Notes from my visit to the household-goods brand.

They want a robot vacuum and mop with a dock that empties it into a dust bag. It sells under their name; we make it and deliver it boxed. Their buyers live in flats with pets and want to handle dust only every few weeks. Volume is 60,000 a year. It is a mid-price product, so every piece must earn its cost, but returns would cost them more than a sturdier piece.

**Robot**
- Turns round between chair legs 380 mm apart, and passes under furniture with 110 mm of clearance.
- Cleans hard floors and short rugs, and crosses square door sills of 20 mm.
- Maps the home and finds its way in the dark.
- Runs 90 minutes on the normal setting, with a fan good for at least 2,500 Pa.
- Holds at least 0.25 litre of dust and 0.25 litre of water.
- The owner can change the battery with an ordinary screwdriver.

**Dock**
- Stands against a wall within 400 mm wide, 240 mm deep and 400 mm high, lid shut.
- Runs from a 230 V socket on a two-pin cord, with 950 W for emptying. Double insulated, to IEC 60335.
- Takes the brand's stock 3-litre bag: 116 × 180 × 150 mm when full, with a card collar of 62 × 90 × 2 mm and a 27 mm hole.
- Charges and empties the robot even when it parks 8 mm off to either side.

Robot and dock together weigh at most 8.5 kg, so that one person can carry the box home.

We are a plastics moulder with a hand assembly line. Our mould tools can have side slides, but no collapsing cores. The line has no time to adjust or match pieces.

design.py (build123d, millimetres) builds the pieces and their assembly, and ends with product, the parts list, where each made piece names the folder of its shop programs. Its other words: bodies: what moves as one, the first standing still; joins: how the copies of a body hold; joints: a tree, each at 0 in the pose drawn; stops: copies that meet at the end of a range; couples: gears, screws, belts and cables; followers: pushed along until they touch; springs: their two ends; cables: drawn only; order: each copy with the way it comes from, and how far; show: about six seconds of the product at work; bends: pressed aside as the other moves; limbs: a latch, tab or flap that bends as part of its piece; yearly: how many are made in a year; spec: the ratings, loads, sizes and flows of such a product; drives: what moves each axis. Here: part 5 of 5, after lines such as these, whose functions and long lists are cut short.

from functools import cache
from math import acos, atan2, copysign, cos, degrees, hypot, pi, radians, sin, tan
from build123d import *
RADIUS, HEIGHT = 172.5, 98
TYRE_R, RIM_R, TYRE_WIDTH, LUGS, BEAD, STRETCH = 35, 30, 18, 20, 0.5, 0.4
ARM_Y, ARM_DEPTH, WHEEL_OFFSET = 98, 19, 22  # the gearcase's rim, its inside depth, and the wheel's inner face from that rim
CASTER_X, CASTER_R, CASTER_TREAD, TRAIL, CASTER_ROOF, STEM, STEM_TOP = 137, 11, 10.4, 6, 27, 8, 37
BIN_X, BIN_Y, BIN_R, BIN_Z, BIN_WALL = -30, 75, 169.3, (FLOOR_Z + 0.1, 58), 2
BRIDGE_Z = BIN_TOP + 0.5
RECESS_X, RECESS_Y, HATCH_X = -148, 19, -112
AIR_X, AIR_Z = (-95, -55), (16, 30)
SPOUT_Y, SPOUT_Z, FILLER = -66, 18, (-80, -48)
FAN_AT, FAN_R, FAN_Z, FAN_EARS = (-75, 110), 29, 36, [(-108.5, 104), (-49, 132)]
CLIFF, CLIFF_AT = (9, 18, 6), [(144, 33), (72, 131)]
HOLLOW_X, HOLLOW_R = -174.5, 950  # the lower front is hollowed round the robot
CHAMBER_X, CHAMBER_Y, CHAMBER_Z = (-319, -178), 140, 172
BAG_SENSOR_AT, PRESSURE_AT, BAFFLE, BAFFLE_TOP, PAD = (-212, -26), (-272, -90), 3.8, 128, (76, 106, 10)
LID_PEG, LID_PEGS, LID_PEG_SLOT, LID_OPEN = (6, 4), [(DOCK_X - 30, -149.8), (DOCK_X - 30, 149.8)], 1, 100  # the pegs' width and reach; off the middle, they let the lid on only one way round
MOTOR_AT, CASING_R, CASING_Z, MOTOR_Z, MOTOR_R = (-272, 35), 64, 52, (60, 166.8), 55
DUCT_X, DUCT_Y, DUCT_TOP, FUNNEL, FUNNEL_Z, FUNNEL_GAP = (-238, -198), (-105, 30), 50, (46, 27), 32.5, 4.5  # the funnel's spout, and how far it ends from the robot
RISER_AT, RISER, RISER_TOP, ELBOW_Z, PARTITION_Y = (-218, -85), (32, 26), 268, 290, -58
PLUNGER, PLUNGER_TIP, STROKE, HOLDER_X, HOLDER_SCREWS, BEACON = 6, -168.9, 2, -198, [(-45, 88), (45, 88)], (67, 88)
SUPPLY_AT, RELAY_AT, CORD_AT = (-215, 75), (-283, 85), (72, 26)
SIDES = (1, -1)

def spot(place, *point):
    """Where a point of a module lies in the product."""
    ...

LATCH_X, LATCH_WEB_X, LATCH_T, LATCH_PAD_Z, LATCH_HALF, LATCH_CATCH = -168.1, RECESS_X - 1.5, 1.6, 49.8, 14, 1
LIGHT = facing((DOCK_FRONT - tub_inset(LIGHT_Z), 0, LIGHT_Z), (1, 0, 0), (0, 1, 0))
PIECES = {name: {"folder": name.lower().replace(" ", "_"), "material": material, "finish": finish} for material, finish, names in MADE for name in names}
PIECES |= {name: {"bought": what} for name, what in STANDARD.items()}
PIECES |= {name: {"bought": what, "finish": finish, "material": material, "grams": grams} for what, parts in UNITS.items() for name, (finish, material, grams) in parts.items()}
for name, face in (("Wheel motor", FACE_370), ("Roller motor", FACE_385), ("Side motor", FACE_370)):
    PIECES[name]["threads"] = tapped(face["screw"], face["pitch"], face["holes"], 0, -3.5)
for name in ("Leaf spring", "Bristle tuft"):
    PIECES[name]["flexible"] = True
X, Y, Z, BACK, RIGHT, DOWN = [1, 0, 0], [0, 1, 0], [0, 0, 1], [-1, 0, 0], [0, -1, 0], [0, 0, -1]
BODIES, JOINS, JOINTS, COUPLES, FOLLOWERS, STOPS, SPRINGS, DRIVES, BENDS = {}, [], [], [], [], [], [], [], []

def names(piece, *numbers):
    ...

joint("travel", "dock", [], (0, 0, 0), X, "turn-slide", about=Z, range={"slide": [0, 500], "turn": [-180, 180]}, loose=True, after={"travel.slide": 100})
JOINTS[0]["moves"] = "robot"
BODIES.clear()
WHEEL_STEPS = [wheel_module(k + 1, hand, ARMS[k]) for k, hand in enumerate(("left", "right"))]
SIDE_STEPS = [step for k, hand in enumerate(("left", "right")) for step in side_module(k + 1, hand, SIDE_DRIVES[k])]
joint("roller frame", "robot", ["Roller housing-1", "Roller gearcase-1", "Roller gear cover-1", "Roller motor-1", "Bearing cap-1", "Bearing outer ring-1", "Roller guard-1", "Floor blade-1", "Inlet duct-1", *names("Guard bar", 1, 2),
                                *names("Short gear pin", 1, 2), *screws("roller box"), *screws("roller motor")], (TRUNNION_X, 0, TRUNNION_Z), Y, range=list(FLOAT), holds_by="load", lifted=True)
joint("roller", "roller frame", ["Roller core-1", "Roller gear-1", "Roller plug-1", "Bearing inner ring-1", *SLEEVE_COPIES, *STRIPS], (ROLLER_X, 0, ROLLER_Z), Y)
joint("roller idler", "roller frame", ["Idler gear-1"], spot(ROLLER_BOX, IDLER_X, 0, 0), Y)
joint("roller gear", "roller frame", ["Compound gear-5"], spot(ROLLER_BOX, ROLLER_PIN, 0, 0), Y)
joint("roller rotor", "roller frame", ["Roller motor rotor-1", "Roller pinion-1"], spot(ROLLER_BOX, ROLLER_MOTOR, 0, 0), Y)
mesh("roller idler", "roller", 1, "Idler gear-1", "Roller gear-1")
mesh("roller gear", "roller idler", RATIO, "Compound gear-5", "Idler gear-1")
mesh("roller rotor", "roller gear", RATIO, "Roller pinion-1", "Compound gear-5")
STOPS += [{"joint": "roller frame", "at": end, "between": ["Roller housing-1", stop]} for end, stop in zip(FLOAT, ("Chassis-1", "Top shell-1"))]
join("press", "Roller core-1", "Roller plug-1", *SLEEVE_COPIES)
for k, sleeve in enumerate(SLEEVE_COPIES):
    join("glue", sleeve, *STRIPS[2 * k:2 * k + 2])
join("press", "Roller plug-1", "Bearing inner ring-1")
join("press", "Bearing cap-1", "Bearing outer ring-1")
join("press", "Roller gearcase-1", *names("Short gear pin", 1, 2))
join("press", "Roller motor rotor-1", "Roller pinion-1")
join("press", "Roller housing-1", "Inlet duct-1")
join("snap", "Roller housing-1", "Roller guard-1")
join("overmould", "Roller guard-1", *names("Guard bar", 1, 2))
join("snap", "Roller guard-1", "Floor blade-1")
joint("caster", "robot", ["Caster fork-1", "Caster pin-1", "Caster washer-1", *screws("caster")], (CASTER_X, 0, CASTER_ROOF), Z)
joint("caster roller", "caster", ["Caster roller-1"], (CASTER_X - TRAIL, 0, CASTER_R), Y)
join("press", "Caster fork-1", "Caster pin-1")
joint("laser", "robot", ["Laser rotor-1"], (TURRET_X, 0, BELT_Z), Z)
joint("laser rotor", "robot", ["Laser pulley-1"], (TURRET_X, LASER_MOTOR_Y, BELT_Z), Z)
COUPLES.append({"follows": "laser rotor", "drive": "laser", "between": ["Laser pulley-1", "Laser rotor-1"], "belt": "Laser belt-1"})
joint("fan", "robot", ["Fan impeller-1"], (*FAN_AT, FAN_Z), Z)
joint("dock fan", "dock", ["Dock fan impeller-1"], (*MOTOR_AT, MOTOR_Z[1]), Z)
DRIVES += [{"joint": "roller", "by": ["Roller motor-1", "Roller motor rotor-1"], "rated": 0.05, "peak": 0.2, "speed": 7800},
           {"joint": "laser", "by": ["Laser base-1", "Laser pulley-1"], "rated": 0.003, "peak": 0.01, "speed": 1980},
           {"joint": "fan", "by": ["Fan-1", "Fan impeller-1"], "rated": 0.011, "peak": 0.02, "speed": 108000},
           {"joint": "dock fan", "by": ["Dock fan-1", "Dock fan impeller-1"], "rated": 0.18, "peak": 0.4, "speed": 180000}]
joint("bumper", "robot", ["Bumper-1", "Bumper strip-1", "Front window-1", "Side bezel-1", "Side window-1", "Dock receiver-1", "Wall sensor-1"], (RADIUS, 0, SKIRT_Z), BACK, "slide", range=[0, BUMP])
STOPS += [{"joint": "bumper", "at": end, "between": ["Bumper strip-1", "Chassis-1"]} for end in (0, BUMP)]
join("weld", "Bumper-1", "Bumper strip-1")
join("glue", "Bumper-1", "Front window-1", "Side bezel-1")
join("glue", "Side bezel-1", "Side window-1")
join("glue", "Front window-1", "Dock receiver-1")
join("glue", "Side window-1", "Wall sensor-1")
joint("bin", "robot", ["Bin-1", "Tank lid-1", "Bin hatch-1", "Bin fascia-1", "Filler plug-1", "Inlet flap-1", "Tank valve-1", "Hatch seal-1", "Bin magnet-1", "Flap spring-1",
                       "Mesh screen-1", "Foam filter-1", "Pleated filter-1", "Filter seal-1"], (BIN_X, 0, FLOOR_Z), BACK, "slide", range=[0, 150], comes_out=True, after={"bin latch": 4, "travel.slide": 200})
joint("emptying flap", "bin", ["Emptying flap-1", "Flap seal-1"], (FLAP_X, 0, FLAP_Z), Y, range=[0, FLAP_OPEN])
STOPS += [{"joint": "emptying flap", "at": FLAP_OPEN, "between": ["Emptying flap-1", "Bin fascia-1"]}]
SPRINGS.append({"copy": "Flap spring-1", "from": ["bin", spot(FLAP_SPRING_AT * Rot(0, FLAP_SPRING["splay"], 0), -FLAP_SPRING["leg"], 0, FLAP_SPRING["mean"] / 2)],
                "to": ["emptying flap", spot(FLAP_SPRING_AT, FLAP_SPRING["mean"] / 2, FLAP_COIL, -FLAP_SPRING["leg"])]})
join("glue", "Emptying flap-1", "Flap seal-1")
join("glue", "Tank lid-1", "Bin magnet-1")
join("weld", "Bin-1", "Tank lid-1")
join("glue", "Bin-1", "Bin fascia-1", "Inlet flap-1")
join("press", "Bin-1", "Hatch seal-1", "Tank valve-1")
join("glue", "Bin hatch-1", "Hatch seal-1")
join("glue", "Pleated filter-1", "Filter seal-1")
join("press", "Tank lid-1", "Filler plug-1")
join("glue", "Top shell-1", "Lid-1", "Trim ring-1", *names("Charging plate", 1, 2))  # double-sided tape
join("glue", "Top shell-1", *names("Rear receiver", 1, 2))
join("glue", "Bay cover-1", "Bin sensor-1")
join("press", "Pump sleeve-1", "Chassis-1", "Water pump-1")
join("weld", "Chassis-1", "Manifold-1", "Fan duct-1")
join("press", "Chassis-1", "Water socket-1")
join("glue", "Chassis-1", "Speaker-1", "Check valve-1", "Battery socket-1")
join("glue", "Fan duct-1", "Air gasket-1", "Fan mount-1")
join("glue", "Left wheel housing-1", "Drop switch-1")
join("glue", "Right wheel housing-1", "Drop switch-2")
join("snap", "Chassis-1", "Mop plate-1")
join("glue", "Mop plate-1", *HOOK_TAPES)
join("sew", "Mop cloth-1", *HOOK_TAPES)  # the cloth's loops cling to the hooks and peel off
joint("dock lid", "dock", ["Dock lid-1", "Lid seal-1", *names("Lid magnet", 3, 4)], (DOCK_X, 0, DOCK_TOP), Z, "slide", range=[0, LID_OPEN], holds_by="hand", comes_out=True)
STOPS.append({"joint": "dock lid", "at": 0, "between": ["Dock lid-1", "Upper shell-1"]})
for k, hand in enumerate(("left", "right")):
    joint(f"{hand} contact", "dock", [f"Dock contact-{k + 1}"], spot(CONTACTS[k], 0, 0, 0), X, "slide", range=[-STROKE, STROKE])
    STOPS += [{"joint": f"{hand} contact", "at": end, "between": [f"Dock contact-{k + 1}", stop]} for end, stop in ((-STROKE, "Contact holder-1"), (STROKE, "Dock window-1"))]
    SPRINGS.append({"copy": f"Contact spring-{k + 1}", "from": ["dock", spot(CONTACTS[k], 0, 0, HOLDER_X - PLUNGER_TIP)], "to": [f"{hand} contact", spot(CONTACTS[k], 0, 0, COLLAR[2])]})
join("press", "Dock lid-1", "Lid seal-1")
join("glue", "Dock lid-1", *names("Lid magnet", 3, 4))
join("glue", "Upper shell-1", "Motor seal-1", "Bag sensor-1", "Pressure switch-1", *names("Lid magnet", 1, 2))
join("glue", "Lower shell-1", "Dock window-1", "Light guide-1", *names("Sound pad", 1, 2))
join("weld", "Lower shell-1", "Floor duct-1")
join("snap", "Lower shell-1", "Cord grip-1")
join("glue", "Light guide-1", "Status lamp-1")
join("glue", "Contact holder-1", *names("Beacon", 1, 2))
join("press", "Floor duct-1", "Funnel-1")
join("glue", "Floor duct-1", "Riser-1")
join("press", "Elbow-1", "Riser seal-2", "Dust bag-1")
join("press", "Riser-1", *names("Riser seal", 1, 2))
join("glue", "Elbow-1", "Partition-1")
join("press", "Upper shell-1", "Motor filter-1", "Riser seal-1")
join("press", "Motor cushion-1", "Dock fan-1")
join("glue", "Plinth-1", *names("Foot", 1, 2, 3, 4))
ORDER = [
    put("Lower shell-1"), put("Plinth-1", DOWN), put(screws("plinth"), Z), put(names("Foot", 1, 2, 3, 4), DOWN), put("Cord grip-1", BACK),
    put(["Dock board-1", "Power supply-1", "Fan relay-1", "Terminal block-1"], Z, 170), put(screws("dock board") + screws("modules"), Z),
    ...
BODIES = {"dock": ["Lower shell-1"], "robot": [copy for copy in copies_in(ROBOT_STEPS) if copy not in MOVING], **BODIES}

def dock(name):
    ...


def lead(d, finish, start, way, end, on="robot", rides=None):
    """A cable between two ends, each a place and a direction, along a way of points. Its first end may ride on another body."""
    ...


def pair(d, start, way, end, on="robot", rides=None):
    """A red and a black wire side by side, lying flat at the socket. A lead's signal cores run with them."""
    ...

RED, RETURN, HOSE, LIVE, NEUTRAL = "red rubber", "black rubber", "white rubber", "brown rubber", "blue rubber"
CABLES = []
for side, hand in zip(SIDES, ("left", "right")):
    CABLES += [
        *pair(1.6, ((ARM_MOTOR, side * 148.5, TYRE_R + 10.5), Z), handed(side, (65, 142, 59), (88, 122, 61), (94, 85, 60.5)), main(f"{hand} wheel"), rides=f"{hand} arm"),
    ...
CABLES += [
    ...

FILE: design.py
    lead(2, LIVE, ((RELAY_AT[0] + 12, RELAY_AT[1] - 5, 32), X), [(-254, 66, 42), (-239, 58, 47), (-233, 55, 58), (-229, 40, 70)], ((MOTOR_AT[0] + 43, MOTOR_AT[1], MOTOR_Z[0] + 22), Z), "dock"),
    *pair(1.3, ((SUPPLY_AT[0] - 12, SUPPLY_AT[1] - 31, 24), RIGHT), [(-238, 31, 24), (-283, 8, 21)], dock("supply"), "dock"),
    *pair(0.9, ((RELAY_AT[0] - 8, RELAY_AT[1] - 15, 21), RIGHT), [(-303, 35, 20), (-299, -10, 21)], dock("relay"), "dock"),
    *pair(0.9, ((*BAG_SENSOR_AT, CHAMBER_Z - CLIFF[2]), DOWN), [(-224, -40, 148), (-252, -62, 135), (-258, -100, 112), (-285, -95, 88), (-312, -50, 60), (-312, -24, 34), (-311, -23, 23)], dock("sensors"), "dock"),
    *pair(0.9, ((*PRESSURE_AT, CHAMBER_Z - 10), DOWN), [(-288, -64, 142), (-320, -58, 122), (-324, -92, 98), (-322, -70, 62), (-316, -26, 36), (-313, -23, 23)], dock("sensors"), "dock"),
    *pair(0.9, ((HOLDER_X - 7, BEACON[0], BEACON[1]), BACK), [(-212, 62, 86), (-203, 42, 80), (-208, -10, 74), (-232, -56, 60), (-254, -64, 38), (-262, -65, 20)], dock("left beacon"), "dock"),
    *pair(0.9, ((HOLDER_X - 7, -BEACON[0], BEACON[1]), BACK), [(-232, -65, 76), (-254, -74, 38), (-262, -75, 20)], dock("right beacon"), "dock"),
    *pair(0.9, (spot(LIGHT, 0, 0, -13.5), BACK), [(-192, -18, 152), (-235, -58, 105), (-254, -84, 38), (-262, -85, 20)], dock("lamp"), "dock")]


def working(travelled, turned, seconds, elapsed):
    track = ARM_Y + WHEEL_OFFSET + TYRE_WIDTH / 2
    wheels = {f"{hand} wheel": degrees((travelled - side * radians(turned) * track) / TYRE_R) for hand, side in zip(("left", "right"), SIDES)}
    running = {"left brush": -480 * elapsed, "right brush": 480 * elapsed, "roller": -720 * elapsed, "laser": 600 * elapsed, "fan": 900 * elapsed}
    return {"move": {"travel.slide": travelled, "travel.turn": turned, "caster roller": degrees(travelled / CASTER_R), **wheels, **running}, "seconds": seconds}


product = {
    "name": "Laser robot vacuum and mop with self-emptying dock",
    "yearly": 60000,
    "pieces": PIECES,
    "bodies": BODIES,
    "joins": JOINS,
    "joints": JOINTS,
    "stops": STOPS,
    "couples": COUPLES,
    "followers": FOLLOWERS,
    "springs": SPRINGS,
    "bends": BENDS + [[leaf, "Bumper-1"] for leaf in names("Leaf spring", 1, 2)] + [["Inlet duct-1", "Bin-1"]],
    "limbs": [{"name": "bin latch", "of": "Tank lid-1", "box": [[-RADIUS, -LATCH_HALF - 1, LATCH_PAD_Z - 3], [RECESS_X - 1, LATCH_HALF + 1, BRIDGE_Z + 2]], "at": [RECESS_X - 1, 0, BIN_Z[1]],
               "axis": RIGHT, "range": [0, 4]}],
    "drives": DRIVES,
    "cables": CABLES,
    "order": ORDER,
    "show": [working(300, 0, 1.6, 1.5), working(300, 70, 0.9, 2.5), working(300, 0, 0.9, 3.5), working(0, 0, 1.6, 4.5),
             {"move": {"emptying flap": 80, "dock fan": 1800}, "seconds": 0.7}, {"move": {"emptying flap": 0, "dock lid": LID_OPEN}, "seconds": 0.9}, {"move": {"dock lid": 0}, "seconds": 0.7}],
    "spec": {"grams": 7500, "volts": 230, "watts": 950,
             "flows": [{"of": "air", "in": [HOLLOW_X - 5, 0, FUNNEL_Z], "out": [RISER_AT[0], 0, ELBOW_Z], "bore": 20},
                       {"of": "air", "in": [FAN_AT[0], BIN_Y - 8, sum(AIR_Z) / 2], "out": [*FAN_AT, FAN_Z], "bore": 12},
                       {"of": "water", "in": [*FILLER, SPOUT_Z], "out": [BIN_X + 7.2, SPOUT_Y, SPOUT_Z + 10], "bore": 1.5}]},
}
